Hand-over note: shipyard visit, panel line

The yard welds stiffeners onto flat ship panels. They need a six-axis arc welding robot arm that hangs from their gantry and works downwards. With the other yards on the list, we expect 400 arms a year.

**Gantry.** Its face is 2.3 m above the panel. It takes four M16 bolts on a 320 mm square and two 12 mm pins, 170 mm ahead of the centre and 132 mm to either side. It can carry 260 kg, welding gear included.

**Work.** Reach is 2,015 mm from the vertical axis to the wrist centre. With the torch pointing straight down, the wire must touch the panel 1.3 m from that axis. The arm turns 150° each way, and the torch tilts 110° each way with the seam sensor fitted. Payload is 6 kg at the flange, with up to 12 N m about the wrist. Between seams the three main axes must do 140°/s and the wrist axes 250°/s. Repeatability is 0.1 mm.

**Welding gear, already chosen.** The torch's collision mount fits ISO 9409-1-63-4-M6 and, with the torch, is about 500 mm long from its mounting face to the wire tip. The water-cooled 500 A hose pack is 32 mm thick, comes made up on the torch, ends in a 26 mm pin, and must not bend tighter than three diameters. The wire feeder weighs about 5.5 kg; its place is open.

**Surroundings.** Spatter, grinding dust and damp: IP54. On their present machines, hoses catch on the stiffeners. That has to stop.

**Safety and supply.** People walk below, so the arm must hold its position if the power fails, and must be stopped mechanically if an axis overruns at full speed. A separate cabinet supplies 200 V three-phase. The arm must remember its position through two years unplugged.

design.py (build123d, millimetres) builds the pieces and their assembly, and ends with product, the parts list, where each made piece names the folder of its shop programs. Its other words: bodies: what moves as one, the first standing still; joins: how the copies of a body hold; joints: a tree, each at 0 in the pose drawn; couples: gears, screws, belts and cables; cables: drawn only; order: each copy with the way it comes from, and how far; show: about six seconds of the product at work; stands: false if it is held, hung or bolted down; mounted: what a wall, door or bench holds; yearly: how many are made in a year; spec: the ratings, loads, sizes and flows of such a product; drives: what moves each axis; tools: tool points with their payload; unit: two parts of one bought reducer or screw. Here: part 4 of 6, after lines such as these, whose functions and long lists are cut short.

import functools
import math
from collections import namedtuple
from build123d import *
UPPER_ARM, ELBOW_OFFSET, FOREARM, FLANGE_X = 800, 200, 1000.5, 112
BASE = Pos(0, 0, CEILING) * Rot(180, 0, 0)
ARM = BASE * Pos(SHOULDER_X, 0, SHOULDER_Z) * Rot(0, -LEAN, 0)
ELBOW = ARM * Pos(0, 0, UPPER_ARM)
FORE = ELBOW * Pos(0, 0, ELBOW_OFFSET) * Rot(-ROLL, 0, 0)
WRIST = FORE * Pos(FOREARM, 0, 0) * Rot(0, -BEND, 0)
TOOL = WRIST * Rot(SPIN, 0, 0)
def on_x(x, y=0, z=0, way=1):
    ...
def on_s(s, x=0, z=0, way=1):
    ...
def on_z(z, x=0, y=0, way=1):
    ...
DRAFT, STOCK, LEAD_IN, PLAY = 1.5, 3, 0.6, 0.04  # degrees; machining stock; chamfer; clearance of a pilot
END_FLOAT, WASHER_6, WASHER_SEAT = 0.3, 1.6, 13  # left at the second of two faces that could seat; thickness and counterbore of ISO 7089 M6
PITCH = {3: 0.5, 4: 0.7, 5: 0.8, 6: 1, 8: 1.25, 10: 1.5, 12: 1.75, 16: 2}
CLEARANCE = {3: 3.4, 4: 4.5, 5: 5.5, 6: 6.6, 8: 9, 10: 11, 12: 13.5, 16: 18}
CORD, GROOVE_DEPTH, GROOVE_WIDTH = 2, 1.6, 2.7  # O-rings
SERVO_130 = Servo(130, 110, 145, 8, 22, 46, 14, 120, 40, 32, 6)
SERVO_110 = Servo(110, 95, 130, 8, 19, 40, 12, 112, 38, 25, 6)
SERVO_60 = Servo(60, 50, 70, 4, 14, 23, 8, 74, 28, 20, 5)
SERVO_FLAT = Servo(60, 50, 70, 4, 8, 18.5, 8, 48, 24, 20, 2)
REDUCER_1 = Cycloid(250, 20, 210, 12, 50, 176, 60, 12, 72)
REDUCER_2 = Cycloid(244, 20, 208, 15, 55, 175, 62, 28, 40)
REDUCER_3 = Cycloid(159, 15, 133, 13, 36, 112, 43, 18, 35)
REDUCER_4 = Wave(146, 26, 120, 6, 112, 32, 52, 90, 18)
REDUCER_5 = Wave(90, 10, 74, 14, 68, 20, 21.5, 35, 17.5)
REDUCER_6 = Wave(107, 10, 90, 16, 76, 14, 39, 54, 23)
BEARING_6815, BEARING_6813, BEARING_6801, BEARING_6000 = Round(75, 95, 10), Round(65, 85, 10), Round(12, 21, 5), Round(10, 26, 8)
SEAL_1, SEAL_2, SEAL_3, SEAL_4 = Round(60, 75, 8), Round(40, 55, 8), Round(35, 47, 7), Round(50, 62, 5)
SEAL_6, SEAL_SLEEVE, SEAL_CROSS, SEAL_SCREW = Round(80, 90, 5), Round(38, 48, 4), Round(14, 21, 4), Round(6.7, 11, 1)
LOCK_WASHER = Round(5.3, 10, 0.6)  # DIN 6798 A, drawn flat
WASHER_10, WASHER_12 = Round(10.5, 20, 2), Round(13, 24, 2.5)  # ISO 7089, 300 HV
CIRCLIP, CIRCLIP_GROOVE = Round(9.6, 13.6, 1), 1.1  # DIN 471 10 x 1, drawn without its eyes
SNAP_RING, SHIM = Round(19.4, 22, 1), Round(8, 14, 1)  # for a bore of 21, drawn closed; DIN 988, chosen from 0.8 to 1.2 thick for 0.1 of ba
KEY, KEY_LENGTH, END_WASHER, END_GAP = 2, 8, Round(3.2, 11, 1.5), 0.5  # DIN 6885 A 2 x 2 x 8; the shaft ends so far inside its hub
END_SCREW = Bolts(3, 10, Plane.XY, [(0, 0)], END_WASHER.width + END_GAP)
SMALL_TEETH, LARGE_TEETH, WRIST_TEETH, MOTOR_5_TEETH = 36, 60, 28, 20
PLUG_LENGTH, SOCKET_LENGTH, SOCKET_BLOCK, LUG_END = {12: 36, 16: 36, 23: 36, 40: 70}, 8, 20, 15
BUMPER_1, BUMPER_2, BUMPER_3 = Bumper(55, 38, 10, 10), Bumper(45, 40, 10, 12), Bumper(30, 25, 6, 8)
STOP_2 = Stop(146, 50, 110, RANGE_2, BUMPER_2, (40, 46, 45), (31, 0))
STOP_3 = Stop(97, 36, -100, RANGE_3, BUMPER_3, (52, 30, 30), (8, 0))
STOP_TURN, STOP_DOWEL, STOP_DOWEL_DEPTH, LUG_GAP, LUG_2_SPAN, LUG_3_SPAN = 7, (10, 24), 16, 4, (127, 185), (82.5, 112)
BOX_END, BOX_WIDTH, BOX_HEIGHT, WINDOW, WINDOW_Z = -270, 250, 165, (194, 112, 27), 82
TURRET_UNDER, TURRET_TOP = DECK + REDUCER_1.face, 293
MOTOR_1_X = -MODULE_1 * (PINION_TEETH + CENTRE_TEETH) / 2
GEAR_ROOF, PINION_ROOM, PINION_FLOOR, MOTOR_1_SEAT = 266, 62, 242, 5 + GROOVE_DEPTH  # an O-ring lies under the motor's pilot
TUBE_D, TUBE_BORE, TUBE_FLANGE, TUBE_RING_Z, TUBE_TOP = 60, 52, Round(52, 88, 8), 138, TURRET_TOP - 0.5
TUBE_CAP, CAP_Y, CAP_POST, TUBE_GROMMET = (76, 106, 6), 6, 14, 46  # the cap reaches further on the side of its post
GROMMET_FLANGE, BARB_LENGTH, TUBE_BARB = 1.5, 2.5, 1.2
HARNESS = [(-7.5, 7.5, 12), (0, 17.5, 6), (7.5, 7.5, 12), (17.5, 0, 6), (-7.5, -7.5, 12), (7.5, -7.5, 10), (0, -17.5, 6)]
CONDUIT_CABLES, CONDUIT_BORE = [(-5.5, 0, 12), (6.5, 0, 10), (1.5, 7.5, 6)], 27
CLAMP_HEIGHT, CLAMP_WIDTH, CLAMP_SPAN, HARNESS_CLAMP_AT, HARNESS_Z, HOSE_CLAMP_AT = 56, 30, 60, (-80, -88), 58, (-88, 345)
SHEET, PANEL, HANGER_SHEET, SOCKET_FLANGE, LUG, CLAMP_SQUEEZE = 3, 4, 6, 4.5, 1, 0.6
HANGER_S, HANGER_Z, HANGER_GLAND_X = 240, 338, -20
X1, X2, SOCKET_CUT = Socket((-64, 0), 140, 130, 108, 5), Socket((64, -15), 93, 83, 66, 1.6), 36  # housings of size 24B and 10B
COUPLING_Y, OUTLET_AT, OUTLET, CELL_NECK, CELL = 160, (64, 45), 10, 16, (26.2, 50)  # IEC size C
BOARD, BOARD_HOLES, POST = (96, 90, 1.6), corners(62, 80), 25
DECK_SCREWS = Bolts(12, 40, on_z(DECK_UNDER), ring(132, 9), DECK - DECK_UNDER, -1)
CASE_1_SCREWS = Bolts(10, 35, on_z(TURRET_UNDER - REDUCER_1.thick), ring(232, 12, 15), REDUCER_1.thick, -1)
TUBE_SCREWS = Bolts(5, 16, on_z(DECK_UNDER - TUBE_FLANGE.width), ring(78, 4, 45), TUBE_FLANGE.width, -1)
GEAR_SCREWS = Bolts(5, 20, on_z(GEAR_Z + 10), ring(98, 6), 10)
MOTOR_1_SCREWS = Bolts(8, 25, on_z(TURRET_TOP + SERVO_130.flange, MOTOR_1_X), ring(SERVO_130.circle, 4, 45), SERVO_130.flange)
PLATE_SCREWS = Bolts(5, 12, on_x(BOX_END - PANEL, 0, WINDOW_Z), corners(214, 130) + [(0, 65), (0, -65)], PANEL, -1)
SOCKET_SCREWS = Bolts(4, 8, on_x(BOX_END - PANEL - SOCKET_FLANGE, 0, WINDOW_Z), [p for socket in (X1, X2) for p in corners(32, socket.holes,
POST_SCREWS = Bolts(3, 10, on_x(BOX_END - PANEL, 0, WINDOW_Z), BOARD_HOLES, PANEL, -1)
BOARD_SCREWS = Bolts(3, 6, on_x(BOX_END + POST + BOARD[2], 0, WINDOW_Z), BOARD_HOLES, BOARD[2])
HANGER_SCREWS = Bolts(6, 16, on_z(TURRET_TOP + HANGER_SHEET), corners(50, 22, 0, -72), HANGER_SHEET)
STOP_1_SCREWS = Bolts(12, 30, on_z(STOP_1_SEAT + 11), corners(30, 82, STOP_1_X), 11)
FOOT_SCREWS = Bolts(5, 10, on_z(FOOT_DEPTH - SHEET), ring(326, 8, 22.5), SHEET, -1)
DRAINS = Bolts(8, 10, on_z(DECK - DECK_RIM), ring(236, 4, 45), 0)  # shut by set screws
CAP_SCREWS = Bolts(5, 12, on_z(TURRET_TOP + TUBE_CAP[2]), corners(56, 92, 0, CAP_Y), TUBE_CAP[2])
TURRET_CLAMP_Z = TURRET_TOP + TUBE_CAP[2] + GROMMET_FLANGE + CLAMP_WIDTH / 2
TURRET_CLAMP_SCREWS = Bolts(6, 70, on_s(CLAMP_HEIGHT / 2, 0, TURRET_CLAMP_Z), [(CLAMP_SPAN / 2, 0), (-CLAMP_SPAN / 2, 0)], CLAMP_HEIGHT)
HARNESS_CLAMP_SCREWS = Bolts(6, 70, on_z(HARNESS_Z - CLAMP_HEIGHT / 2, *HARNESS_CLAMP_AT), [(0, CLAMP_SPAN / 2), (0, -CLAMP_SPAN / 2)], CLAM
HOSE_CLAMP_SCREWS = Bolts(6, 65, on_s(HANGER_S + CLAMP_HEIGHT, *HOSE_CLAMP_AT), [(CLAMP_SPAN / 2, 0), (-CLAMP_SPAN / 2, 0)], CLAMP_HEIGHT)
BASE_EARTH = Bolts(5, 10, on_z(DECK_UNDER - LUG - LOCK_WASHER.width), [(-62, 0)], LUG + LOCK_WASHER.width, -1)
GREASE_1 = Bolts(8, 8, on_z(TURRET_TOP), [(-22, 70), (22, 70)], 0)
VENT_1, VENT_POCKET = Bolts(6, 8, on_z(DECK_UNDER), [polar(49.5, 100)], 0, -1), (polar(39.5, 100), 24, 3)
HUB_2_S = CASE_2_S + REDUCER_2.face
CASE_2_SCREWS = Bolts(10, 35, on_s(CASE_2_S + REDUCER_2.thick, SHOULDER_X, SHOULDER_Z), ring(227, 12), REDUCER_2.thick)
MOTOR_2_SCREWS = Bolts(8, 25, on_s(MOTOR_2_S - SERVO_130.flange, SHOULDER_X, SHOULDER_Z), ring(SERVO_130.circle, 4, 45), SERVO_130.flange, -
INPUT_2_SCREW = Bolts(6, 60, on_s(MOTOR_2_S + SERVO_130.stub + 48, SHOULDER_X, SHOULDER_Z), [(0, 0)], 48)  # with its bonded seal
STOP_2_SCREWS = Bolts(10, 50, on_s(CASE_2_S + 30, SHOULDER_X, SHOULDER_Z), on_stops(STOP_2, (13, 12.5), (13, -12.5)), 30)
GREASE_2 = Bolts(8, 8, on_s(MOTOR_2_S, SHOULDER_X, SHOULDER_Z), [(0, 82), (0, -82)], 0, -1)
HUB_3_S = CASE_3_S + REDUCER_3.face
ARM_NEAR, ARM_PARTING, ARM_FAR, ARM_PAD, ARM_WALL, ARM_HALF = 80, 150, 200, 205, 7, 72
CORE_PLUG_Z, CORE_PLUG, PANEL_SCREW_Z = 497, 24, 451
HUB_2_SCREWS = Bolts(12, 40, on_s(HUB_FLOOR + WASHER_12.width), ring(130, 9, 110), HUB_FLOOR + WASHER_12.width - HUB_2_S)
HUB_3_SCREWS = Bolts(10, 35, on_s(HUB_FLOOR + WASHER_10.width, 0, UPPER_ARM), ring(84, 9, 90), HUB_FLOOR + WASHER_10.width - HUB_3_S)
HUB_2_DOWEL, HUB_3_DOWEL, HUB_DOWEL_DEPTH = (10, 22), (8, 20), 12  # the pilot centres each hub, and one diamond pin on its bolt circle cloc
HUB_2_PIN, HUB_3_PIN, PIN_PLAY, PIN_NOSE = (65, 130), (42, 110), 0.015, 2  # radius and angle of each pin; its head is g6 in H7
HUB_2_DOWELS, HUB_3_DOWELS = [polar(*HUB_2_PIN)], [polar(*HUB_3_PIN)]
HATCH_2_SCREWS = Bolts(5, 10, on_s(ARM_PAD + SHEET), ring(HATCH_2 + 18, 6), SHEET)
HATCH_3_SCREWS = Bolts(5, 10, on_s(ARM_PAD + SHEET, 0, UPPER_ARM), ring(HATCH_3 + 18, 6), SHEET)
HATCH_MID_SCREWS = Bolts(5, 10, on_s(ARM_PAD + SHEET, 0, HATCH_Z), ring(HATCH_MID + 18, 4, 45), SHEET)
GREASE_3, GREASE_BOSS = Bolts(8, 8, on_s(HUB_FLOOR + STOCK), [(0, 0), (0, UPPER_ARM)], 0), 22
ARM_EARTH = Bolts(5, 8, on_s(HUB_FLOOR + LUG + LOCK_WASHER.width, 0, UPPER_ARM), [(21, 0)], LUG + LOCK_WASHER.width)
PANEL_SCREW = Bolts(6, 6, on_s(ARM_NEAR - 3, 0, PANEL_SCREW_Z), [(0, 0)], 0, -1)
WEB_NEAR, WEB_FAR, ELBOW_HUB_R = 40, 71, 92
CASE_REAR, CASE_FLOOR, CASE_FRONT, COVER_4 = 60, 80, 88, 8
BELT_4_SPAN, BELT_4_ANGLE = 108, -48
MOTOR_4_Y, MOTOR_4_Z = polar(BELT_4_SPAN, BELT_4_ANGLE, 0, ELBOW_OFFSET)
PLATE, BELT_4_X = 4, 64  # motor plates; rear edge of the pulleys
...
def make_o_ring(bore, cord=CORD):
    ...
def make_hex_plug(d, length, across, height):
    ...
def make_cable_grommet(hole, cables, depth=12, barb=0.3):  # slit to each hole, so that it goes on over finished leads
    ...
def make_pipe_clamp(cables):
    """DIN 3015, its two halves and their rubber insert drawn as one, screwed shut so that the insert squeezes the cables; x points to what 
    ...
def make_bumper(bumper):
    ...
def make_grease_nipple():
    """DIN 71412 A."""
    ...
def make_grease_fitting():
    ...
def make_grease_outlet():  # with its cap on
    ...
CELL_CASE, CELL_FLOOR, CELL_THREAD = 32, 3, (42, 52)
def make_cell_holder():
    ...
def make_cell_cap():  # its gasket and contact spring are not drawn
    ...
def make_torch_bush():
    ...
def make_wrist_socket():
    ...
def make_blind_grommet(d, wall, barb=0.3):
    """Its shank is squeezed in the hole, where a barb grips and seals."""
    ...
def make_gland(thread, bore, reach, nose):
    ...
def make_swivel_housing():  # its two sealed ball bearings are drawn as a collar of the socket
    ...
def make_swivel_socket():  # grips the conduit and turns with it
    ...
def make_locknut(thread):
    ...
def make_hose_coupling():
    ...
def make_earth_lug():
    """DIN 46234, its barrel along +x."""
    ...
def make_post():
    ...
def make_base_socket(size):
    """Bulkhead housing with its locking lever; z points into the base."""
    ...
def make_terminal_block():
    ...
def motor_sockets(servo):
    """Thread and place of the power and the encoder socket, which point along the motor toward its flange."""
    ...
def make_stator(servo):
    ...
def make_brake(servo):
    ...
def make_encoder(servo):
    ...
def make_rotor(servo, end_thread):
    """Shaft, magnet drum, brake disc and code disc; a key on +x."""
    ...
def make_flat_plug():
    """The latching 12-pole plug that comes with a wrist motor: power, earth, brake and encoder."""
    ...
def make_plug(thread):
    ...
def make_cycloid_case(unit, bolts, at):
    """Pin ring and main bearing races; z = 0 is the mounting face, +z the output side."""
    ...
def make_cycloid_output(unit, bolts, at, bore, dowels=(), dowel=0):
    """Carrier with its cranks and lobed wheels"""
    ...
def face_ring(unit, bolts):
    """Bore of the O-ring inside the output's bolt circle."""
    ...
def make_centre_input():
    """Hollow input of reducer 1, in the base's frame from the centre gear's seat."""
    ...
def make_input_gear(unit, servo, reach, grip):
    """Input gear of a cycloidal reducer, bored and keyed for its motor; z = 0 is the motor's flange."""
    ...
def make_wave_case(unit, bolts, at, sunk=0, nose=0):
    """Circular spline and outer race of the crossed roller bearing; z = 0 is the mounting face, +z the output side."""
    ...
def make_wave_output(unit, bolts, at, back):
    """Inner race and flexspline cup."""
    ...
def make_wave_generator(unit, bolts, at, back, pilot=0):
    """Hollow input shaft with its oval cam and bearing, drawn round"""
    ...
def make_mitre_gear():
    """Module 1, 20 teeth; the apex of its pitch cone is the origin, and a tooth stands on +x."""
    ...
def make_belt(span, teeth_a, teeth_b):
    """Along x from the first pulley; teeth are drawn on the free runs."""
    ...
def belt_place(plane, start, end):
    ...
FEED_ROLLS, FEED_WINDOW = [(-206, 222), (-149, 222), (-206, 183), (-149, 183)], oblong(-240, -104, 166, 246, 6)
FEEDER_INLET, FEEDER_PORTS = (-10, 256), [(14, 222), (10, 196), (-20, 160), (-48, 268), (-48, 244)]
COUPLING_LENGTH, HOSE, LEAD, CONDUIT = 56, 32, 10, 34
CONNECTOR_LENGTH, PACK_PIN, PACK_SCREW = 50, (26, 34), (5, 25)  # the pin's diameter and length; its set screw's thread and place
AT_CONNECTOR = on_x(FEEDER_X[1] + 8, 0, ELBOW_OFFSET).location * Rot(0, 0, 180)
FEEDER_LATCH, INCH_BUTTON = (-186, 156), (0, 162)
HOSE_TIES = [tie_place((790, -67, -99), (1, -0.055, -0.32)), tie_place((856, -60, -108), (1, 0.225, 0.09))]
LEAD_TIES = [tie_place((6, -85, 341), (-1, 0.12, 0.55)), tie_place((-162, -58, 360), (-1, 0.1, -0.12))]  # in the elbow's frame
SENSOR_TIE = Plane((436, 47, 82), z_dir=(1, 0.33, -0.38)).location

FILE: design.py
def make_feeder_case():
    with BuildPart() as case:
        slab(oblong(*FEEDER_X, *FEEDER_Z, 10), on_s(-FEEDER_Y[1]), FEEDER_Y[1] - FEEDER_Y[0])
        slab(oblong(FEEDER_X[0] - 6, FEEDER_X[1] - 4, FEEDER_Y[0] + 6, FEEDER_Y[1] - 2, 6), on_z(BRACKET_Z[1] + FEEDER_PLATE), FEEDER_Z[0] + 2 - BRACKET_Z[1] - FEEDER_PLATE)
        disc(52, 0, 8, on_x(FEEDER_X[1], 0, ELBOW_OFFSET))
        turned([(0, 0), (9, 0), (9, 5, 1), (6, 5), (6, 14, -2), (0, 14)], on_x(FEEDER_X[1], *INCH_BUTTON))
        disc(44, -40, 0, on_x(FEEDER_X[0], *FEEDER_INLET))
        tapped(FEEDER_SCREWS)
        holes(on_x(FEEDER_X[0], way=-1), [(y, -z) for y, z in FEEDER_PORTS], 12, 12)
    return case.part


def make_feeder_cover():
    with BuildPart() as cover:
        add(drafted(oblong(*FEEDER_X, *FEEDER_Z, 10), on_s(-FEEDER_Y[1]), FEEDER_Y[1] - FEEDER_LID, 6, draft=3))
        slab(oblong(*FEEDER_X, *FEEDER_Z, 10), on_s(-FEEDER_Y[1]), FEEDER_Y[1] - FEEDER_LID + 4, -7, Mode.SUBTRACT)
        slab(FEED_WINDOW, on_s(-FEEDER_LID), 5, mode=Mode.SUBTRACT)
        holes(on_s(2 - FEEDER_LID), [FEEDER_LATCH], 12, 2)
    return cover.part


def make_feeder_latch():
    """The slotted quarter-turn head that locks the cover."""
    face = on_s(-FEEDER_LID, *FEEDER_LATCH, -1)
    with BuildPart() as latch:
        turned([(0, -2), (6, -2), (6, 0), (8.5, 0), (8.5, 4, -2), (0, 4)], face)
        with Locations(face.offset(4)):
            Box(18, 2, 4, mode=Mode.SUBTRACT)
    return latch.part


def make_feeder_window():
    with BuildPart() as window:
        slab(FEED_WINDOW, on_s(1 - FEEDER_LID), 2)
    return window.part


def make_feed_rolls():
    with BuildPart() as drive:
        slab(FEED_WINDOW, on_s(-FEEDER_Y[1]), -3)
        for x, z in FEED_ROLLS:
            turned([(0, 3), (18, 3), (18, 10), (17, 11), (18, 12), (18, 20, 1), (12, 20), (12, 17), (6, 17), (6, 25, 1), (0, 25)], on_s(-FEEDER_Y[1], x, z, -1))
    return drive.part


def make_torch_connector():
    with BuildPart() as connector:
        turned([(0, 0), (15, 0), (15, 14), (18, 14, 1), (18, 36, 1), (16, 36), (16, CONNECTOR_LENGTH), (0, CONNECTOR_LENGTH)])
        seat(on_z(CONNECTOR_LENGTH), *PACK_PIN)
        set_screw_hole(*PACK_SCREW, 19)
    return connector.part


def make_hose_pack_plug():  # its ports and their O-rings are not drawn
    with BuildPart() as plug:
        disc(PACK_PIN[0] - PLAY, CONNECTOR_LENGTH - PACK_PIN[1], CONNECTOR_LENGTH, bore=5, edge=1)
    return plug.part


def make_quick_coupling():
    with BuildPart() as coupling:
        turned([(0, -9), (6, -9), (6, 0), (7, 0), (7, 12), (9.5, 12, 1), (9.5, 40, 1), (6, 40), (6, COUPLING_LENGTH), (0, COUPLING_LENGTH)])
    return coupling.part


def make_cable_tie(*cables):
    """Round the cables of these diameters, side by side along x."""
    with BuildPart() as tie:
        bundle = [(0, 0, cables[0] / 2), (sum(cables) / 2 if cables[1:] else 0.5, 0, cables[-1] / 2)]
        slab(bundle, on_z(-2.4), 4.8, 0.8)
        slab(centred(5, 7, 1, -cables[0] / 2 - 2.5), on_z(-3.5), 7)
        slab(bundle, on_z(-4), 8, -0.5, Mode.SUBTRACT)
    return tie.part


# Collision mount, torch and seam sensor, from the wrist centre along axis 6
MOUNT_THREAD, TORCH_THREAD = 48, 44


def make_mount_base():
    with BuildPart() as base:
        turned([(TORCH_BORE / 2, RING_END - 3), (TORCH_PILOT / 2 - PLAY, RING_END - 3, 0.5), (TORCH_PILOT / 2 - PLAY, RING_END), (47, RING_END, 1), (47, MOUNT_END, 2),
                (MOUNT_THREAD / 2, MOUNT_END), (MOUNT_THREAD / 2, MOUNT_END - 12), (TORCH_BORE / 2, MOUNT_END - 12)])
        holes(on_z(MOUNT_END), TOOL_SCREWS.spots, BUSH_HOLE, MOUNT_END - RING_END)
        holes(on_z(MOUNT_END), TOOL_SCREWS.spots, BUSH_SEAT, MOUNT_END - ADAPTER_END - BUSH.width)
        reamed(on_z(RING_END, way=-1), RING_PIN, DOWEL, 8)
    return base.part


def make_mount_body():
    with BuildPart() as body:
        turned([(TORCH_BORE / 2, MOUNT_END - 10), (MOUNT_THREAD / 2, MOUNT_END - 10), (MOUNT_THREAD / 2, MOUNT_END), (41, MOUNT_END, 1), (41, LABEL_END, 1),
                (MOUNT_THREAD / 2, LABEL_END), (MOUNT_THREAD / 2, LABEL_END - 12), (TORCH_BORE / 2, LABEL_END - 12)])
    return body.part


def make_mount_collar():
    with BuildPart() as collar:
        turned([(TORCH_THREAD / 2, LABEL_END - 10), (MOUNT_THREAD / 2, LABEL_END - 10), (MOUNT_THREAD / 2, LABEL_END), (41.5, LABEL_END, 1),
                (41.5, LABEL_END + 8, 1), (38, LABEL_END + 8), (38, LABEL_END + 11), (40, LABEL_END + 11, 0.5), (40, COLLAR_END, 2), (TORCH_THREAD / 2, COLLAR_END)])
    return collar.part


def make_torch_body():
    with BuildPart() as body:
        turned([(0, COLLAR_END - 14), (TORCH_THREAD / 2, COLLAR_END - 14), (TORCH_THREAD / 2, COLLAR_END), (34, COLLAR_END, 1), (29, CONE_END, 1), (18, CONE_END), (18, CONE_END + 20), (0, CONE_END + 20)])
    return body.part


def make_torch_nut():
    with BuildPart() as nut:
        turned([(18, CONE_END), (30, CONE_END, 1), (30, NUT_END - 14), (26, NUT_END - 4, -4), (7, NUT_END - 4), (7, CONE_END + 20), (18, CONE_END + 20)])
        with PolarLocations(32.5, 12), Locations((0, 0, CONE_END + 20)):
            Cylinder(4, 34, mode=Mode.SUBTRACT)
    return nut.part


def make_torch_neck():
    with BuildPart() as neck:
        disc(14, CONE_END + 20, NECK_END + 20, bore=5)
    return neck.part


def make_gas_nozzle():
    with BuildPart() as nozzle:
        turned([(7, NECK_END - 55), (8, NECK_END - 55), (8, NECK_END), (10, NECK_END + 2), (10, TIP - 36), (8, TIP - 16), (6.5, TIP - 16), (8, TIP - 36), (8, NECK_END + 20), (7, NECK_END + 20)])
    return nozzle.part


def make_contact_tip():
    with BuildPart() as tip:
        turned([(0, NECK_END + 20), (5, NECK_END + 20), (5, TIP - 20), (3, TIP - 8), (0.6, TIP - 8), (0.6, TIP), (0, TIP)])
    return tip.part


SENSOR_Y = (ARM_THICK / 2 - SENSOR[1], ARM_THICK / 2)


def make_seam_sensor():
    with BuildPart() as sensor:
        slab(oblong(*SENSOR_Y, -SENSOR[2] / 2, SENSOR[2] / 2, 5), on_x(0), SENSOR[0])
        nose = Plane((SENSOR[0] - SENSOR_NOSE[0], sum(SENSOR_Y) / 2, SENSOR[2] / 2), (0, 1, 0), (SENSOR_NOSE[1], 0, SENSOR_NOSE[0]))
        split(bisect_by=nose, keep=Keep.BOTTOM)
        for z in (-22, -11, 0, 11, 22):
            for y, depth in zip(SENSOR_Y, (-2.5, 2.5)):
                slab(oblong(28, SENSOR[0] - SENSOR_NOSE[0] - 4, z - 2.5, z + 2.5, 2), on_s(-y), depth, mode=Mode.SUBTRACT)
        for v in (-17, -46):
            slab(centred(34, 22, 3, 0, v), nose, -3, mode=Mode.SUBTRACT)
        disc(12, -SOCKET_LENGTH, 0, on_x(0, 0, 24))
        tapped(SENSOR_SCREWS, AT_SENSOR)
    return sensor.part


# ================================================================ the robot as it hangs
# Each set of screws, with the frame that it is drawn in and the body that carries it.
SCREWS = {
    "Tube screw": (TUBE_SCREWS, BASE, "base"), "Deck screw": (DECK_SCREWS, BASE, "base"), "Plate screw": (PLATE_SCREWS, BASE, "base"),
    "Socket screw": (SOCKET_SCREWS, BASE, "base"), "Post screw": (POST_SCREWS, BASE, "base"), "Board screw": (BOARD_SCREWS, BASE, "base"),
    "Base earth screw": (BASE_EARTH, BASE, "base"), "Arm earth screw": (ARM_EARTH, ARM, "upper arm"), "Retainer screw": (RETAINER_SCREWS, WRIST, "wrist"),
    "Gear screw": (GEAR_SCREWS, BASE, "centre gear"), "Case 1 screw": (CASE_1_SCREWS, BASE, "turret"), "Motor 1 screw": (MOTOR_1_SCREWS, BASE, "turret"),
    "Hanger screw": (HANGER_SCREWS, BASE, "turret"), "Case 2 screw": (CASE_2_SCREWS, BASE, "turret"), "Motor 2 screw": (MOTOR_2_SCREWS, BASE, "turret"),
    "Input 2 screw": (INPUT_2_SCREW, BASE, "rotor 2"), "Shoulder screw": (HUB_2_SCREWS, ARM, "upper arm"), "Elbow screw": (HUB_3_SCREWS, ARM, "upper arm"),
    "Shoulder cover screw": (HATCH_2_SCREWS, ARM, "upper arm"), "Harness cover screw": (HATCH_MID_SCREWS, ARM, "upper arm"),
    "Elbow cover screw": (HATCH_3_SCREWS, ARM, "upper arm"), "Blanking screw": (PANEL_SCREW, ARM, "upper arm"),
    "Case 3 screw": (CASE_3_SCREWS, ELBOW, "elbow"), "Motor 3 screw": (MOTOR_3_SCREWS, ELBOW, "elbow"), "Input 3 screw": (INPUT_3_SCREW, ELBOW, "rotor 3"),
    "Case 4 screw": (CASE_4_SCREWS, ELBOW, "elbow"), "Drive shaft screw": (SHAFT_4_SCREWS, ELBOW, "input 4"), "Large pulley screw": (PULLEY_4_SCREWS, ELBOW, "input 4"),
    "Motor 4 screw": (MOTOR_4_SCREWS, ELBOW, "elbow"), "Plate 4 screw": (PLATE_4_SCREWS, ELBOW, "elbow"), "Small pulley screw": (PULLEY_END_SCREW, ELBOW, "rotor 4"),
    "Belt cover screw": (COVER_4_SCREWS, ELBOW, "elbow"), "Bracket screw": (BRACKET_SCREWS, ELBOW, "elbow"), "Feeder plate screw": (FEEDER_PLATE_SCREWS, ELBOW, "elbow"),
    "Feeder screw": (FEEDER_SCREWS, ELBOW, "elbow"), "Harness box screw": (JUNCTION_SCREWS, ELBOW, "elbow"), "Terminal screw": (TERMINAL_SCREWS, ELBOW, "elbow"),
    "Hub screw": (HUB_4_SCREWS, FORE, "forearm"), "Guide screw": (GUIDE_SCREWS, ELBOW, "elbow"), "Zero block screw": (DOG_SCREWS, FORE, "forearm"),
    "Rear flange screw": (TUBE_REAR_SCREWS, FORE, "forearm"), "Front flange screw": (TUBE_FRONT_SCREWS, FORE, "forearm"),
    "Case 5 screw": (CASE_5_SCREWS, FORE, "forearm"), "Hollow pulley screw": (PULLEY_5_SCREWS, FORE, "input 5"),
    "Motor 5 screw": (MOTOR_5_SCREWS, FORE, "forearm"), "Motor 6 screw": (MOTOR_6_SCREWS, FORE, "forearm"),
    "Plate 5 screw": (PLATE_5_SCREWS, FORE, "forearm"), "Plate 6 screw": (PLATE_6_SCREWS, FORE, "forearm"), "Wrist cover screw": (COVER_5_SCREWS, FORE, "forearm"),
    "Wrist body screw": (BODY_SCREWS, WRIST, "wrist"), "Case 6 screw": (CASE_6_SCREWS, WRIST, "wrist"), "Ring gear screw": (RING_SCREWS, WRIST, "input 6"),
    "Tool flange screw": (FLANGE_SCREWS, TOOL, "flange"), "Torch screw": (TOOL_SCREWS, TOOL, "flange"), "Sensor arm screw": (SENSOR_ARM_SCREWS, TOOL, "flange"),
    "Sensor plate screw": (SENSOR_PLATE_SCREWS, TOOL, "flange"), "Sensor screw": (SENSOR_SCREWS, TOOL, "flange"),
    "Base stop screw": (STOP_1_SCREWS, BASE, "base"), "Shoulder stop screw": (STOP_2_SCREWS, BASE, "turret"), "Elbow stop screw": (STOP_3_SCREWS, ELBOW, "elbow"),
    "Foot cover screw": (FOOT_SCREWS, BASE, "base"), "Harness clamp screw": (HARNESS_CLAMP_SCREWS, BASE, "base"), "Hose clamp screw": (HOSE_CLAMP_SCREWS, BASE, "turret"),
    "Tube cap screw": (CAP_SCREWS, BASE, "turret"), "Turret clamp screw": (TURRET_CLAMP_SCREWS, BASE, "turret"),
    "Lid screw": (LID_SCREWS, ELBOW, "elbow"), "Motor box screw": (BOX_COVER_SCREWS, FORE, "forearm"),
}
MOTORS = [(SERVO_130, BASE * AT_MOTOR_1), (SERVO_130, BASE * AT_MOTOR_2), (SERVO_110, ELBOW * AT_MOTOR_3), (SERVO_60, ELBOW * AT_MOTOR_4), (SERVO_FLAT, FORE * AT_PLATE_5), (SERVO_FLAT, FORE * AT_PLATE_6)]
MOTOR_PLUGS = [[place * socket for _, socket in motor_sockets(servo)] for servo, place in MOTORS[:4]]
AT_SENSOR_PLUG = TOOL * AT_SENSOR * on_x(0, 0, 24, -1).location
AT_GLANDS = [ELBOW * AT_JUNCTION * place for _, place in gland_places()]
AT_CONDUIT_GLANDS = [BASE * on_s(HANGER_S, HANGER_GLAND_X, HANGER_Z).location, ARM * AT_HATCH_MID * Pos(0, 0, SHEET), ARM * AT_HATCH_3 * Pos(0, 0, SHEET)]
AT_COUPLING, AT_CELL, AT_OUTLET = (BASE * on_x(BOX_END - PANEL, y, WINDOW_Z + z, -1).location for y, z in ((COUPLING_Y, 0), (0, 0), OUTLET_AT))
AT_HARNESS_CLAMP = Plane((*HARNESS_CLAMP_AT, HARNESS_Z), (0, 0, 1), (1, 0, 0)).location
AT_HOSE_CLAMP = BASE * Plane((HOSE_CLAMP_AT[0], -HANGER_S - CLAMP_HEIGHT / 2, HOSE_CLAMP_AT[1]), (0, 1, 0), (0, 0, 1)).location
AT_WRIST_PLUGS = [place * Pos(0, 0, 5) for place in AT_GLANDS[4:]]
AT_PORTS = [ELBOW * on_x(FEEDER_X[0], y, z, -1).location for y, z in FEEDER_PORTS]
AT_BLOCKS = [BASE * place for place in AT_STOPS_2] + [ELBOW * place for place in AT_STOPS_3]
AT_BUMPERS = [BASE * AT_STOP_1 * stud.on.location for stud in STOP_1_STUDS] + [place * stud.on.location for place, stud in zip(AT_BLOCKS, (STOP_2_STUD, STOP_2_STUD, STOP_3_STUD, STOP_3_STUD))]
AT_EARTHS = [frame * places(screw)[0] * Pos(0, 0, -screw.grip) * Rot(0, 0, turn) for frame, screw, turn in ((BASE, BASE_EARTH, 180), (ARM, ARM_EARTH, 90))]
SET_SCREW = Rot(0, 90, 0)
SHAFT_ENDS = [(WRIST * AT_CROSS_SHAFT, *PULLEY_END), (WRIST * AT_CROSS_SHAFT, *MITRE_END), (WRIST * AT_LAY_SHAFT, *MITRE_END)]
AT_KEYS = [shaft * key_place(z).location for shaft, z, _ in SHAFT_ENDS]
AT_END_SCREWS = [place * places(MOTOR_END_SCREW)[0] for _, place in MOTORS[4:]] + [shaft * places(screw)[0] for shaft, _, screw in SHAFT_ENDS]
GLAND_NOSE = {HARNESS_GLAND: 30, USER_GLAND: 24}


def screws(name):
    bolts, frame, _ = SCREWS[name]
    return [frame * place * make_screw(bolts.d, bolts.length) for place in places(bolts)]


def under(name, thick):
    """Places of the washers under these screws."""
    bolts, frame, _ = SCREWS[name]
    return [frame * place * Pos(0, 0, -thick) for place in places(bolts)]


if __name__ == "__main__":
    grease_plug, post, cable_tie, lead_tie, quick_coupling = make_hex_plug(8, 8, 10, 5), make_post(), make_cable_tie(HOSE, LEAD), make_cable_tie(LEAD, LEAD), make_quick_coupling()
    roll_pulley, wrist_motor_plate, mitre_gear, shaft_key = make_wrist_pulley(), make_wrist_motor_plate(), make_mitre_gear(), make_key()
    shoulder_stop, elbow_stop, torch_bush, wrist_socket = make_shoulder_stop(), make_elbow_stop(), make_torch_bush(), make_wrist_socket()
    assembly = Compound(children=[
        BASE * make_base(),  # Base-1
        BASE * AT_CABLE_TUBE * make_cable_tube(),  # Cable tube-1
        BASE * Pos(0, 0, TUBE_RING_Z) * make_o_ring(ring_bore(TUBE_D)),  # Tube O-ring-1
        BASE * AT_CONNECTOR_PLATE * make_connector_plate(),  # Connector plate-1

        BASE * AT_CONNECTOR_PLATE * Pos(*X1.at) * make_base_socket(X1),  # Power socket-1
        BASE * AT_CONNECTOR_PLATE * Pos(*X2.at) * make_base_socket(X2),  # Base socket-1
        AT_CELL * make_cell_holder(),  # Cell holder-1
        AT_CELL * Pos(0, 0, -PANEL - 4) * make_locknut(CELL_NECK),  # Holder nut-1
        AT_CELL * Pos(0, 0, CELL_FLOOR) * make_dowel(*CELL),  # Backup cell-1
        AT_CELL * make_cell_cap(),  # Cell cap-1
        AT_OUTLET * make_grease_outlet(),  # Grease outlet-1
        AT_OUTLET * Pos(0, 0, -PANEL - 4) * make_locknut(OUTLET),  # Outlet nut-1
        BASE * places(VENT_1)[0] * make_grease_fitting(),  # Grease fitting-1
        BASE * AT_FOOT_COVER * make_foot_cover(),  # Foot cover-1
        *[BASE * place * make_set_screw(DRAINS.d, DRAINS.length) for place in places(DRAINS)],  # Drain screw
        BASE * AT_HARNESS_CLAMP * make_pipe_clamp(HARNESS),  # Harness clamp-1
        *[BASE * AT_CONNECTOR_PLATE * Pos(u, v, PANEL) * post for u, v in BOARD_HOLES],  # Board post
        BASE * AT_BOARD * make_backup_board(),  # Backup board-1
        BASE * AT_STOP_1 * make_base_stop(),  # Base stop-1
        *[place * shoulder_stop for place in AT_BLOCKS[:2]],  # Shoulder stop
        *[place * elbow_stop for place in AT_BLOCKS[2:]],  # Elbow stop
        *[place * Pos(*stop.dowel, -STOP_DOWEL_DEPTH) * make_dowel(*STOP_DOWEL) for place, stop in zip(AT_BLOCKS, (STOP_2, STOP_2, STOP_3, STOP_3))],  # Stop dowel
        *[place * make_bumper(BUMPER_1) for place in AT_BUMPERS[:2]],  # Bumper
        *[place * make_bumper(BUMPER_2) for place in AT_BUMPERS[2:4]],  # Shoulder bumper
        *[place * make_bumper(BUMPER_3) for place in AT_BUMPERS[4:]],  # Elbow bumper
        *[place * make_earth_lug() for place in AT_EARTHS],  # Earth lug
        *[place * Pos(0, 0, LUG) * make_ring(*LOCK_WASHER) for place in AT_EARTHS],  # Lock washer
        *[frame * place * grease_plug for frame, plugs in ((BASE, GREASE_1), (BASE, GREASE_2), (ARM, GREASE_3), (ELBOW, DRAIN_3), (WRIST, VENT_6)) for place in places(plugs)],  # Grease plug
        WRIST * places(NIPPLE_6)[0] * make_grease_nipple(),  # Grease nipple-1
        BASE * AT_REDUCER_1 * make_cycloid_case(REDUCER_1, CASE_1_SCREWS, AT_REDUCER_1),  # Reducer 1 case-1
        BASE * AT_REDUCER_1 * make_cycloid_output(REDUCER_1, DECK_SCREWS, AT_REDUCER_1, REDUCER_1.hub + 1),  # Reducer 1 carrier-1
        BASE * AT_CENTRE_GEAR * make_centre_input(),  # Reducer 1 input-1
        BASE * AT_REDUCER_1 * Pos(0, 0, -REDUCER_1.rear / 2) * make_o_ring(ring_bore(REDUCER_1.pilot)),  # Case 1 O-ring-1
        BASE * AT_REDUCER_1 * Pos(0, 0, REDUCER_1.face - GROOVE_DEPTH / 2) * make_o_ring(face_ring(REDUCER_1, DECK_SCREWS)),  # Carrier 1 O-ring-1
        BASE * AT_CENTRE_GEAR * make_centre_gear(),  # Centre gear-1
        BASE * Pos(0, 0, GEAR_ROOF) * make_inner_ring(BEARING_6815),  # Centre gear bearing inner-1
        BASE * Pos(0, 0, GEAR_ROOF) * make_outer_ring(BEARING_6815),  # Centre gear bearing outer-1
        BASE * make_turret(),  # Turret-1
        BASE * on_z(TURRET_TOP, way=-1).location * make_lip_seal(SEAL_1),  # Tube seal-1
        BASE * AT_TUBE_CAP * make_tube_cap(),  # Tube cap-1
        BASE * AT_TUBE_CAP * Pos(0, 0, TUBE_CAP[2]) * make_cable_grommet(TUBE_GROMMET, [(x, -y, d) for x, y, d in HARNESS], TUBE_CAP[2] + BARB_LENGTH, TUBE_BARB),  # Tube grommet-1
        BASE * Pos(0, 0, TURRET_CLAMP_Z) * Rot(0, 0, 90) * make_pipe_clamp([(y, -x, d) for x, y, d in HARNESS]),  # Turret clamp-1
        BASE * Pos(MOTOR_1_X, 0, TURRET_TOP - MOTOR_1_SEAT + GROOVE_DEPTH / 2) * make_o_ring(SERVO_130.pilot - 2 * CORD),  # Motor 1 O-ring-1
        BASE * AT_PINION * make_pinion(),  # Pinion-1
        BASE * AT_PINION * Pos(key_top(SERVO_130) + 6, 0, PINION_SCREW_Z) * SET_SCREW * make_set_screw(5, 6),  # Pinion set screw-1
        *[place * make_stator(servo) for servo, place in MOTORS[:2]],  # Base motor stator
        *[place * make_brake(servo) for servo, place in MOTORS[:2]],  # Base motor brake
        *[place * make_encoder(servo) for servo, place in MOTORS[:2]],  # Base motor encoder
        *[BASE * place * make_rotor(SERVO_130, INPUT_2_SCREW.d) for place in (AT_ROTOR_1, AT_MOTOR_2)],  # Base motor rotor
        BASE * make_hose_hanger(),  # Hose hanger-1
        AT_COUPLING * make_hose_coupling(),  # Hose coupling-1
        AT_COUPLING * Pos(0, 0, -PANEL - 4) * make_locknut(HOSE_COUPLING),  # Coupling nut-1
        AT_HOSE_CLAMP * make_pipe_clamp([(0, 0, CONDUIT)]),  # Hose clamp-1
        AT_CONDUIT_GLANDS[0] * on_z(-10, way=-1).location * make_cable_grommet(CONDUIT_BORE, [(u, -v, d) for u, v, d in CONDUIT_CABLES]),  # Conduit grommet-1
        *[place * make_gland(HARNESS_GLAND, CONDUIT_BORE, 10, GLAND_NOSE[HARNESS_GLAND]) for place in AT_CONDUIT_GLANDS[:2]],  # Conduit gland
        AT_CONDUIT_GLANDS[2] * make_swivel_housing(),  # Swivel housing-1
        AT_CONDUIT_GLANDS[2] * make_swivel_socket(),  # Swivel socket-1
        *[place * Pos(0, 0, -t - 4) * make_locknut(HARNESS_GLAND) for place, t in zip(AT_CONDUIT_GLANDS, (HANGER_SHEET, SHEET, SHEET))],  # Gland nut
        BASE * AT_REDUCER_2 * make_cycloid_case(REDUCER_2, CASE_2_SCREWS, AT_REDUCER_2),  # Reducer 2 case-1
        ARM * AT_OUTPUT_2 * make_cycloid_output(REDUCER_2, HUB_2_SCREWS, AT_OUTPUT_2, 28, HUB_2_DOWELS, HUB_2_DOWEL[0]),  # Reducer 2 carrier-1
        ARM * pin_place(HUB_2_S, 0, *HUB_2_PIN) * make_diamond_pin(*HUB_2_DOWEL),  # Shoulder dowel-1
        *[place * make_ring(*WASHER_12) for place in under("Shoulder screw", WASHER_12.width)],  # Shoulder washer
        BASE * AT_MOTOR_2 * make_input_gear(REDUCER_2, SERVO_130, SERVO_130.stub, INPUT_2_SCREW.grip),  # Reducer 2 input gear-1
        BASE * AT_REDUCER_2 * Pos(0, 0, -REDUCER_2.rear / 2) * make_o_ring(ring_bore(REDUCER_2.pilot)),  # Case 2 O-ring-1
        ARM * AT_OUTPUT_2 * Pos(0, 0, REDUCER_2.face - GROOVE_DEPTH / 2) * make_o_ring(face_ring(REDUCER_2, HUB_2_SCREWS)),  # Carrier 2 O-ring-1
        BASE * AT_MOTOR_2 * Pos(0, 0, 6) * make_lip_seal(SEAL_2),  # Input 2 seal-1
        ARM * make_upper_arm(),  # Upper arm-1
        ARM * on_s(ARM_NEAR - 3, 0, CORE_PLUG_Z, -1).location * make_blind_grommet(CORE_PLUG, 8),  # Arm plug-1
        ARM * AT_HATCH_2 * make_shoulder_cover(),  # Shoulder cover-1
        ARM * AT_HATCH_MID * make_harness_cover(),  # Harness cover-1
        ARM * AT_HATCH_3 * make_elbow_cover(),  # Elbow cover-1
        ELBOW * AT_REDUCER_3 * make_cycloid_case(REDUCER_3, CASE_3_SCREWS, AT_REDUCER_3),  # Reducer 3 case-1
        ARM * AT_OUTPUT_3 * make_cycloid_output(REDUCER_3, HUB_3_SCREWS, AT_OUTPUT_3, 28, HUB_3_DOWELS, HUB_3_DOWEL[0]),  # Reducer 3 carrier-1
        ARM * pin_place(HUB_3_S, UPPER_ARM, *HUB_3_PIN) * make_diamond_pin(*HUB_3_DOWEL),  # Elbow dowel-1
        *[place * make_ring(*WASHER_10) for place in under("Elbow screw", WASHER_10.width)],  # Elbow washer
        ELBOW * AT_MOTOR_3 * make_input_gear(REDUCER_3, SERVO_110, SERVO_110.stub, INPUT_3_SCREW.grip),  # Reducer 3 input gear-1
        ELBOW * AT_REDUCER_3 * Pos(0, 0, -REDUCER_3.rear / 2) * make_o_ring(ring_bore(REDUCER_3.pilot)),  # Case 3 O-ring-1
        ARM * AT_OUTPUT_3 * Pos(0, 0, REDUCER_3.face - GROOVE_DEPTH / 2) * make_o_ring(face_ring(REDUCER_3, HUB_3_SCREWS)),  # Carrier 3 O-ring-1
        ELBOW * AT_MOTOR_3 * Pos(0, 0, 6) * make_lip_seal(SEAL_3),  # Input 3 seal-1
        *[under(name, SEAL_SCREW.width)[0] * make_ring(*SEAL_SCREW) for name in ("Input 2 screw", "Input 3 screw")],  # Screw seal
        ELBOW * make_elbow_housing(),  # Elbow housing-1
        ELBOW * AT_MOTOR_3 * make_stator(SERVO_110),  # Elbow motor stator-1
        ELBOW * AT_MOTOR_3 * make_brake(SERVO_110),  # Elbow motor brake-1
        ELBOW * AT_MOTOR_3 * make_encoder(SERVO_110),  # Elbow motor encoder-1
        ELBOW * AT_MOTOR_3 * make_rotor(SERVO_110, INPUT_3_SCREW.d),  # Elbow motor rotor-1
        ELBOW * AT_MOTOR_4 * make_stator(SERVO_60),  # Forearm motor stator-1
        ELBOW * AT_MOTOR_4 * make_brake(SERVO_60),  # Forearm motor brake-1
        ELBOW * AT_MOTOR_4 * make_encoder(SERVO_60),  # Forearm motor encoder-1
        ELBOW * AT_ROTOR_4 * make_rotor(SERVO_60, PULLEY_END_SCREW.d),  # Forearm motor rotor-1
        *[power * make_plug(40) for power, _ in MOTOR_PLUGS[:2]],  # Large power plug
        MOTOR_PLUGS[2][0] * make_plug(23),  # Power plug-1
        *[place * make_plug(12) for place in [signal for _, signal in MOTOR_PLUGS] + [AT_SENSOR_PLUG]],  # Small plug
        MOTOR_PLUGS[3][0] * make_plug(12),  # Small power plug-1
        ELBOW * AT_LOBE * make_forearm_motor_plate(),  # Forearm motor plate-1
        ELBOW * AT_SMALL_PULLEY * make_small_pulley(),  # Small pulley-1
        ELBOW * on_x(BELT_4_X + 2, MOTOR_4_Y, MOTOR_4_Z).location * make_ring(5.5, 18, 2),  # Pulley washer-1
        ELBOW * belt_place(on_x(BELT_4_X + 0.5), (0, ELBOW_OFFSET), (MOTOR_4_Y, MOTOR_4_Z)) * make_belt(BELT_4_SPAN, LARGE_TEETH, SMALL_TEETH),  # Belt 4-1
        ELBOW * AT_LARGE_PULLEY * make_large_pulley(),  # Large pulley-1
        ELBOW * AT_DRIVE_SHAFT * make_drive_shaft(),  # Drive shaft-1
        ELBOW * on_x(CASE_FLOOR, 0, ELBOW_OFFSET).location * make_inner_ring(BEARING_6813),  # Drive shaft bearing inner-1
        ELBOW * on_x(CASE_FLOOR, 0, ELBOW_OFFSET).location * make_outer_ring(BEARING_6813),  # Drive shaft bearing outer-1
        ELBOW * AT_BELT_COVER * make_belt_cover(),  # Belt cover-1
        ELBOW * AT_BELT_COVER * make_pulley_cover(),  # Pulley cover-1
        ELBOW * AT_GUIDE * make_guide_tube(),  # Guide tube-1
        ELBOW * AT_REDUCER_4 * make_wave_case(REDUCER_4, CASE_4_SCREWS, AT_REDUCER_4, 7),  # Reducer 4 circular spline-1
        FORE * AT_OUTPUT_4 * make_wave_output(REDUCER_4, HUB_4_SCREWS, AT_OUTPUT_4, -2),  # Reducer 4 flexspline-1
        ELBOW * AT_REDUCER_4 * make_wave_generator(REDUCER_4, SHAFT_4_SCREWS, AT_REDUCER_4, -2, REDUCER_4.bore + 6),  # Reducer 4 wave generator-1
        ELBOW * AT_JUNCTION * make_harness_box(),  # Harness box-1
        ELBOW * AT_LID * make_harness_lid(),  # Harness lid-1
        ELBOW * on_s(WEB_NEAR, *WEB_HOLE_AT, -1).location * make_cable_grommet(WEB_HOLE, WEB_CABLES),  # Web grommet-1
        ELBOW * AT_JUNCTION * make_terminal_block(),  # Terminal block-1
        AT_GLANDS[0] * make_gland(HARNESS_GLAND, CONDUIT_BORE, 6, GLAND_NOSE[HARNESS_GLAND]),  # Box gland-1
        *[place * make_gland(USER_GLAND, 10.5, 7, GLAND_NOSE[USER_GLAND]) for place in AT_GLANDS[1:4]],  # User gland
        *[place * wrist_socket for place in AT_GLANDS[4:]],  # Wrist socket
        *[place * make_plug(WRIST_SOCKET) for place in AT_WRIST_PLUGS],  # Wrist lead plug
        ELBOW * make_feeder_bracket(),  # Feeder bracket-1
        ELBOW * make_feeder_plate(),  # Feeder plate-1
        *[ELBOW * Pos(x, y, BRACKET_Z[1]) * make_ring(CLEARANCE[6], LIMITER + LIMITER_GRIP, FEEDER_PLATE / 2) for x, y in FEEDER_PLATE_SCREWS.spots],  # Short limiter
        *[ELBOW * Pos(x, y, BRACKET_Z[1]) * make_ring(CLEARANCE[6], LIMITER + LIMITER_GRIP, FEEDER_PLATE) for x, y in FEEDER_SCREWS.spots],  # Long limiter
        *[place * make_ring(6.4, 12, WASHER_6) for name in ("Feeder plate screw", "Feeder screw") for place in under(name, WASHER_6)],  # Feeder washer
        ELBOW * make_feeder_case(),  # Feeder case-1
        ELBOW * make_feeder_cover(),  # Feeder cover-1
        ELBOW * make_feeder_latch(),  # Feeder latch-1
        ELBOW * make_feeder_window(),  # Feeder window-1
        ELBOW * make_feed_rolls(),  # Feed rolls-1
        ELBOW * AT_CONNECTOR * make_torch_connector(),  # Torch connector-1
        ELBOW * AT_CONNECTOR * make_hose_pack_plug(),  # Hose pack plug-1
        ELBOW * AT_CONNECTOR * Pos(PACK_PIN[0] / 2 + 5, 0, PACK_SCREW[1]) * SET_SCREW * make_set_screw(PACK_SCREW[0], 5),  # Connector set screw-1
        *[place * quick_coupling for place in AT_PORTS],  # Feeder coupling
        FORE * AT_FOREARM_HUB * make_forearm_hub(),  # Forearm hub-1
        FORE * on_x(TUBE_REAR - SPIGOT_H - SEAL_4.width).location * make_lip_seal(SEAL_4),  # Guide seal-1
        FORE * AT_DOG * make_zero_block(),  # Zero block-1
        FORE * make_forearm_tube(),  # Forearm tube-1
        *[FORE * on_x(x - 10, *TUBE_DOWELS[0]).location * make_dowel(DOWEL, 20) for x in (TUBE_REAR, TUBE_FRONT)],  # Forearm dowel
        FORE * make_wrist_arm(),  # Wrist arm-1
        *[FORE * on_s(s, x, z, -1).location * make_blind_grommet(WRIST_PLUG, 6) for s, x, z in WRIST_PLUGS],  # Wrist plug
        FORE * on_x(TUBE_FRONT + SPIGOT_H, *DUCT_AT, -1).location * make_cable_grommet(DUCT, DUCT_CABLES),  # Duct grommet-1
        *[FORE * place * cable_tie for place in HOSE_TIES],  # Cable tie
        *[ELBOW * place * lead_tie for place in LEAD_TIES],  # Lead tie
        FORE * SENSOR_TIE * make_cable_tie(LEAD),  # Sensor tie-1
        FORE * AT_BOX_COVER * make_motor_box_cover(),  # Motor box cover-1
        FORE * make_wrist_cover(),  # Wrist cover-1
        *[place * make_stator(servo) for servo, place in MOTORS[4:]],  # Wrist motor stator
        *[place * make_brake(servo) for servo, place in MOTORS[4:]],  # Wrist motor brake
        *[place * make_encoder(servo) for servo, place in MOTORS[4:]],  # Wrist motor encoder
        *[place * make_rotor(servo, END_SCREW.d) for servo, place in MOTORS[4:]],  # Wrist motor rotor
        *[place * make_flat_plug() for _, place in MOTORS[4:]],  # Wrist motor plug
        *[place * wrist_motor_plate for _, place in MOTORS[4:]],  # Wrist motor plate
        FORE * AT_PULLEY_5 * make_bend_pulley(),  # Bend pulley-1
        *[place * roll_pulley for place in (FORE * AT_PULLEY_6, WRIST * AT_CROSS_PULLEY)],  # Wrist pulley
        *[place * shaft_key for place in AT_KEYS],  # Shaft key
        *[place * Pos(0, 0, -END_WASHER.width) * make_ring(*END_WASHER) for place in AT_END_SCREWS],  # End washer
        *[place * make_screw(END_SCREW.d, END_SCREW.length) for place in AT_END_SCREWS],  # End screw
        FORE * belt_place(on_s(BELT_5_S + 0.5), (FOREARM, 0), (MOTOR_5_X, WRIST_MOTOR_Z)) * make_belt(math.hypot(FOREARM - MOTOR_5_X, WRIST_MOTOR_Z), WRIST_TEETH, MOTOR_5_TEETH),  # Belt 5-1
        FORE * belt_place(on_s(BELT_6_S + 0.5), (FOREARM, 0), (MOTOR_6_X, WRIST_MOTOR_Z)) * make_belt(math.hypot(FOREARM - MOTOR_6_X, WRIST_MOTOR_Z), WRIST_TEETH, WRIST_TEETH),  # Belt 6-1
        FORE * AT_HOLLOW_PULLEY * make_hollow_pulley(),  # Hollow pulley-1
        FORE * AT_REDUCER_5 * make_wave_case(REDUCER_5, CASE_5_SCREWS, AT_REDUCER_5),  # Reducer 5 circular spline-1
        WRIST * AT_OUTPUT_5 * make_wave_output(REDUCER_5, BODY_SCREWS, AT_OUTPUT_5, -5),  # Reducer 5 flexspline-1
        FORE * AT_REDUCER_5 * make_wave_generator(REDUCER_5, PULLEY_5_SCREWS, AT_REDUCER_5, -5),  # Reducer 5 wave generator-1
        WRIST * AT_CROSS_SHAFT * make_cross_shaft(),  # Cross shaft-1
        WRIST * on_s(OUTPUT_5_S + 7.5 + SEAL_CROSS.width, way=-1).location * make_lip_seal(SEAL_CROSS),  # Cross shaft seal-1
        *[WRIST * on_s(s).location * make_inner_ring(BEARING_6801) for s in (OUTPUT_5_S + 1, BELT_5_S + 2)],  # Cross shaft bearing inner
        *[WRIST * on_s(s).location * make_outer_ring(BEARING_6801) for s in (OUTPUT_5_S + 1, BELT_5_S + 2)],  # Cross shaft bearing outer
        *[WRIST * place * mitre_gear for place in (AT_CROSS_SHAFT, AT_LAY_SHAFT)],  # Mitre gear
        *[WRIST * place * Pos(0, 0, MITRE_BACK) * make_ring(*SHIM) for place in (AT_CROSS_SHAFT, AT_LAY_SHAFT)],  # Mitre shim
        WRIST * AT_CROSS_SHAFT * Pos(0, 0, CROSS_SHOULDER) * make_ring(*SNAP_RING),  # Cross shaft circlip-1
        WRIST * make_wrist_body(),  # Wrist body-1
        WRIST * AT_LAY_SHAFT * make_lay_shaft(),  # Lay shaft-1
        WRIST * AT_LAY_SHAFT * Pos(0, 0, LAY_SEAT_X - CIRCLIP.width) * make_ring(*CIRCLIP),  # Lay shaft circlip-1
        *[WRIST * AT_LAY_SHAFT * Pos(0, 0, LAY_SEAT_X + k * BEARING_6000.width) * make_inner_ring(BEARING_6000) for k in (0, 1)],  # Lay shaft bearing inner
        *[WRIST * AT_LAY_SHAFT * Pos(0, 0, LAY_SEAT_X + k * BEARING_6000.width) * make_outer_ring(BEARING_6000) for k in (0, 1)],  # Lay shaft bearing outer

        *[place * make_ring(*RETAINER) for place in under("Retainer screw", RETAINER.width)],  # Retainer washer
        WRIST * AT_RING_GEAR * make_ring_gear(),  # Ring gear-1
        WRIST * AT_REDUCER_6 * make_wave_case(REDUCER_6, CASE_6_SCREWS, AT_REDUCER_6, 0, 2),  # Reducer 6 circular spline-1
        TOOL * AT_REDUCER_6 * make_wave_output(REDUCER_6, FLANGE_SCREWS, AT_REDUCER_6, -12),  # Reducer 6 flexspline-1
        WRIST * AT_REDUCER_6 * make_wave_generator(REDUCER_6, RING_SCREWS, AT_REDUCER_6, -12, REDUCER_6.bore + 3),  # Reducer 6 wave generator-1
        WRIST * on_x(GEAR_FLOOR - SEAL_SLEEVE.width).location * make_lip_seal(SEAL_SLEEVE),  # Sleeve seal-1
        WRIST * AT_CAP * make_wrist_cap(),  # Wrist cap-1
        WRIST * AT_CAP * Pos(0, 0, CAP_GROOVE.width / 2) * make_o_ring(CAP_RING, CAP_CORD),  # Cap O-ring-1
        WRIST * on_x(CAP_END, way=-1).location * make_lip_seal(SEAL_6),  # Flange seal-1
        TOOL * AT_TOOL_FLANGE * make_tool_flange(),  # Tool flange-1
        TOOL * on_x(FLANGE_X - 9, *TOOL_PIN[0]).location * make_dowel(DOWEL, 14),  # Tool dowel-1
        TOOL * AT_ADAPTER * make_torch_adapter(),  # Torch adapter-1
        TOOL * AT_SENSOR_RING * make_sensor_ring(),  # Sensor ring-1
        TOOL * on_x(ADAPTER_END - RING_DOWEL_DEPTH, *RING_PIN[0]).location * make_dowel(DOWEL, RING_DOWEL),  # Ring dowel-1
        *[place * torch_bush for place in under("Torch screw", BUSH_HEAD.width)],  # Torch bush
        TOOL * on_x(0).location * make_mount_base(),  # Collision mount base-1
        TOOL * on_x(0).location * make_mount_body(),  # Collision mount body-1
        TOOL * on_x(0).location * make_mount_collar(),  # Collision mount collar-1
        TOOL * on_x(0).location * make_torch_body(),  # Torch body-1
        TOOL * on_x(0).location * make_torch_nut(),  # Torch nut-1
        TOOL * on_x(0).location * make_torch_neck(),  # Torch neck-1
        TOOL * on_x(0).location * make_gas_nozzle(),  # Gas nozzle-1
        TOOL * on_x(0).location * make_contact_tip(),  # Contact tip-1
        TOOL * make_sensor_arm(),  # Sensor arm-1
        TOOL * make_sensor_plate(),  # Sensor plate-1
        TOOL * AT_SENSOR * make_seam_sensor(),  # Seam sensor-1
        *screws("Tube screw"),  # Tube screw
        *screws("Deck screw"),  # Deck screw
        *screws("Plate screw"),  # Plate screw
        *screws("Socket screw"),  # Socket screw
        *screws("Post screw"),  # Post screw
        *screws("Board screw"),  # Board screw
        *screws("Gear screw"),  # Gear screw
        *screws("Case 1 screw"),  # Case 1 screw
        *screws("Motor 1 screw"),  # Motor 1 screw
        *screws("Hanger screw"),  # Hanger screw
        *screws("Case 2 screw"),  # Case 2 screw
        *screws("Motor 2 screw"),  # Motor 2 screw
        *screws("Input 2 screw"),  # Input 2 screw
        *screws("Shoulder screw"),  # Shoulder screw
        *screws("Elbow screw"),  # Elbow screw
        *screws("Shoulder cover screw"),  # Shoulder cover screw
        *screws("Harness cover screw"),  # Harness cover screw
        *screws("Elbow cover screw"),  # Elbow cover screw
        *screws("Blanking screw"),  # Blanking screw
        *screws("Case 3 screw"),  # Case 3 screw
        *screws("Motor 3 screw"),  # Motor 3 screw
        *screws("Input 3 screw"),  # Input 3 screw
        *screws("Case 4 screw"),  # Case 4 screw
        *screws("Drive shaft screw"),  # Drive shaft screw
        *screws("Large pulley screw"),  # Large pulley screw
        *screws("Motor 4 screw"),  # Motor 4 screw
        *screws("Plate 4 screw"),  # Plate 4 screw
        *screws("Small pulley screw"),  # Small pulley screw
        *screws("Belt cover screw"),  # Belt cover screw
        *screws("Bracket screw"),  # Bracket screw
        *screws("Feeder plate screw"),  # Feeder plate screw
        *screws("Feeder screw"),  # Feeder screw
        *screws("Harness box screw"),  # Harness box screw
        *screws("Terminal screw"),  # Terminal screw
        *screws("Hub screw"),  # Hub screw
        *screws("Guide screw"),  # Guide screw
        *screws("Zero block screw"),  # Zero block screw
        *screws("Rear flange screw"),  # Rear flange screw
        *screws("Front flange screw"),  # Front flange screw
        *screws("Case 5 screw"),  # Case 5 screw
        *screws("Hollow pulley screw"),  # Hollow pulley screw
        *screws("Motor 5 screw"),  # Motor 5 screw
        *screws("Motor 6 screw"),  # Motor 6 screw
        *screws("Plate 5 screw"),  # Plate 5 screw
        *screws("Plate 6 screw"),  # Plate 6 screw
        *screws("Wrist cover screw"),  # Wrist cover screw
        *screws("Wrist body screw"),  # Wrist body screw
        *screws("Case 6 screw"),  # Case 6 screw
        *screws("Ring gear screw"),  # Ring gear screw
        *screws("Tool flange screw"),  # Tool flange screw
        *screws("Torch screw"),  # Torch screw
        *screws("Sensor arm screw"),  # Sensor arm screw
        *screws("Sensor plate screw"),  # Sensor plate screw
        *screws("Sensor screw"),  # Sensor screw
        *screws("Base earth screw"),  # Base earth screw
        *screws("Arm earth screw"),  # Arm earth screw
        *screws("Retainer screw"),  # Retainer screw
        *screws("Base stop screw"),  # Base stop screw
        *screws("Shoulder stop screw"),  # Shoulder stop screw
        *screws("Elbow stop screw"),  # Elbow stop screw
        *screws("Foot cover screw"),  # Foot cover screw
        *screws("Harness clamp screw"),  # Harness clamp screw
        *screws("Hose clamp screw"),  # Hose clamp screw
        *screws("Tube cap screw"),  # Tube cap screw
        *screws("Turret clamp screw"),  # Turret clamp screw
        *screws("Lid screw"),  # Lid screw
        *screws("Motor box screw"),  # Motor box screw
    ])


# ================================================================ product
def point(frame, *xyz):
    return [round(v, 3) for v in (frame * Pos(*xyz)).position]


def way(frame, *xyz):
    return [round(v, 6) for v in ((frame * Pos(*xyz)).position - frame.position).normalized()]


def copies(name, first, last=None):
    return [f"{name}-{k}" for k in (range(first, last + 1) if last else range(1, first + 1))]


def one(*names):
    return [name if name[-1].isdigit() and "-" in name[-3:] else name + "-1" for name in names]


def made(name, material, finish):
    return {name: {"folder": name.lower().replace(" ", "_"), "material": material, "finish": finish}}


def bought(what, finish, material, **parts):
    """The pieces of one bought unit: name = grams, or (grams, threads), or (grams, threads, finish)."""
    pieces = {}
    for name, part in parts.items():
        grams, tapped_holes, look = (*part, finish)[:3] if isinstance(part, tuple) else (part, [], finish)
        pieces[name.replace("_", " ")] = {"bought": what, "finish": look, "material": material, "grams": grams, **({"threads": tapped_holes} if tapped_holes else {})}
    return pieces


def thread(d, pitch, z0, z1, male=True, at=Location()):
    return [{"male": male, "d": d, "pitch": pitch, "from": point(at, 0, 0, z0), "to": point(at, 0, 0, z1)}]


def servo_pieces(name, servo, rating, grams, end_thread):
    what, key = f"AC servo motor {rating}, 200 V, with oil seal, 24 V spring brake and absolute encoder", name.replace(" ", "_")
    sockets = [t for d, place in motor_sockets(servo) for t in thread(d, 1, 0, SOCKET_LENGTH, True, place)] if servo != SERVO_FLAT else []
    shaft = thread(end_thread, PITCH[end_thread], servo.stub, servo.stub - 15, False)
    return bought(what, "black paint", "steel", **{key + "_stator": round(0.56 * grams), key + "_brake": (round(0.16 * grams), sockets), key + "_encoder": round(0.04 * grams), key + "_rotor": (round(0.24 * grams), shaft, "steel")},
                  **({} if servo != SERVO_FLAT else {key + "_plug": (3, [], "black plastic")}))


def motor(name, k=1):
    return [f"{name} {part}-{k}" for part in ("stator", "brake", "encoder", "rotor")]


def clamped(*ends):
    return [f"End {part}-{k}" for k in ends for part in ("washer", "screw")]


def put(names, frame=None, *xyz, travel=60):
    step = {"put": one(*([names] if isinstance(names, str) else names)) if names[0] != "@" else [names]}
    return {**step, "from": way(frame, *xyz), "travel": travel} if frame else step


def fasten(name, reach=12):
    bolts, frame, _ = SCREWS[name]
    return put(copies(name, len(bolts.spots)), frame * places(bolts)[0], 0, 0, 1, travel=bolts.length + reach)


def bring(name, frame, *moves):
    return {"put": one(name), "path": [[round(v, 2) for v in (frame * Pos(*move)).position - frame.position] for move in moves]}


def group(name, *steps):
    return {"group": name, "steps": list(steps)}


def laid_on(*names):
    return {"put": one(*names), "in_place": "opened"}


def hinge(name, on, moves, frame, axis, limits=None, now=0):
    joint = {"name": name, "type": "hinge", "on": on, "moves": moves, "at": point(frame, 0, 0, 0), "axis": way(frame, *axis)}
    return {**joint, "range": [limits[0] - now, limits[1] - now]} if limits else joint


def via(body, frame, *stops):
    """Points of a cable's way on that body: x, y, z, and the heading where it is set."""
    return [(body, point(frame, *stop[:3]), way(frame, *stop[3]) if len(stop) > 3 else None) for stop in stops]


def beside(stops, dx, dz=0):
    return [(body, [x + dx, y, z + dz], heading) for body, (x, y, z), heading in stops]
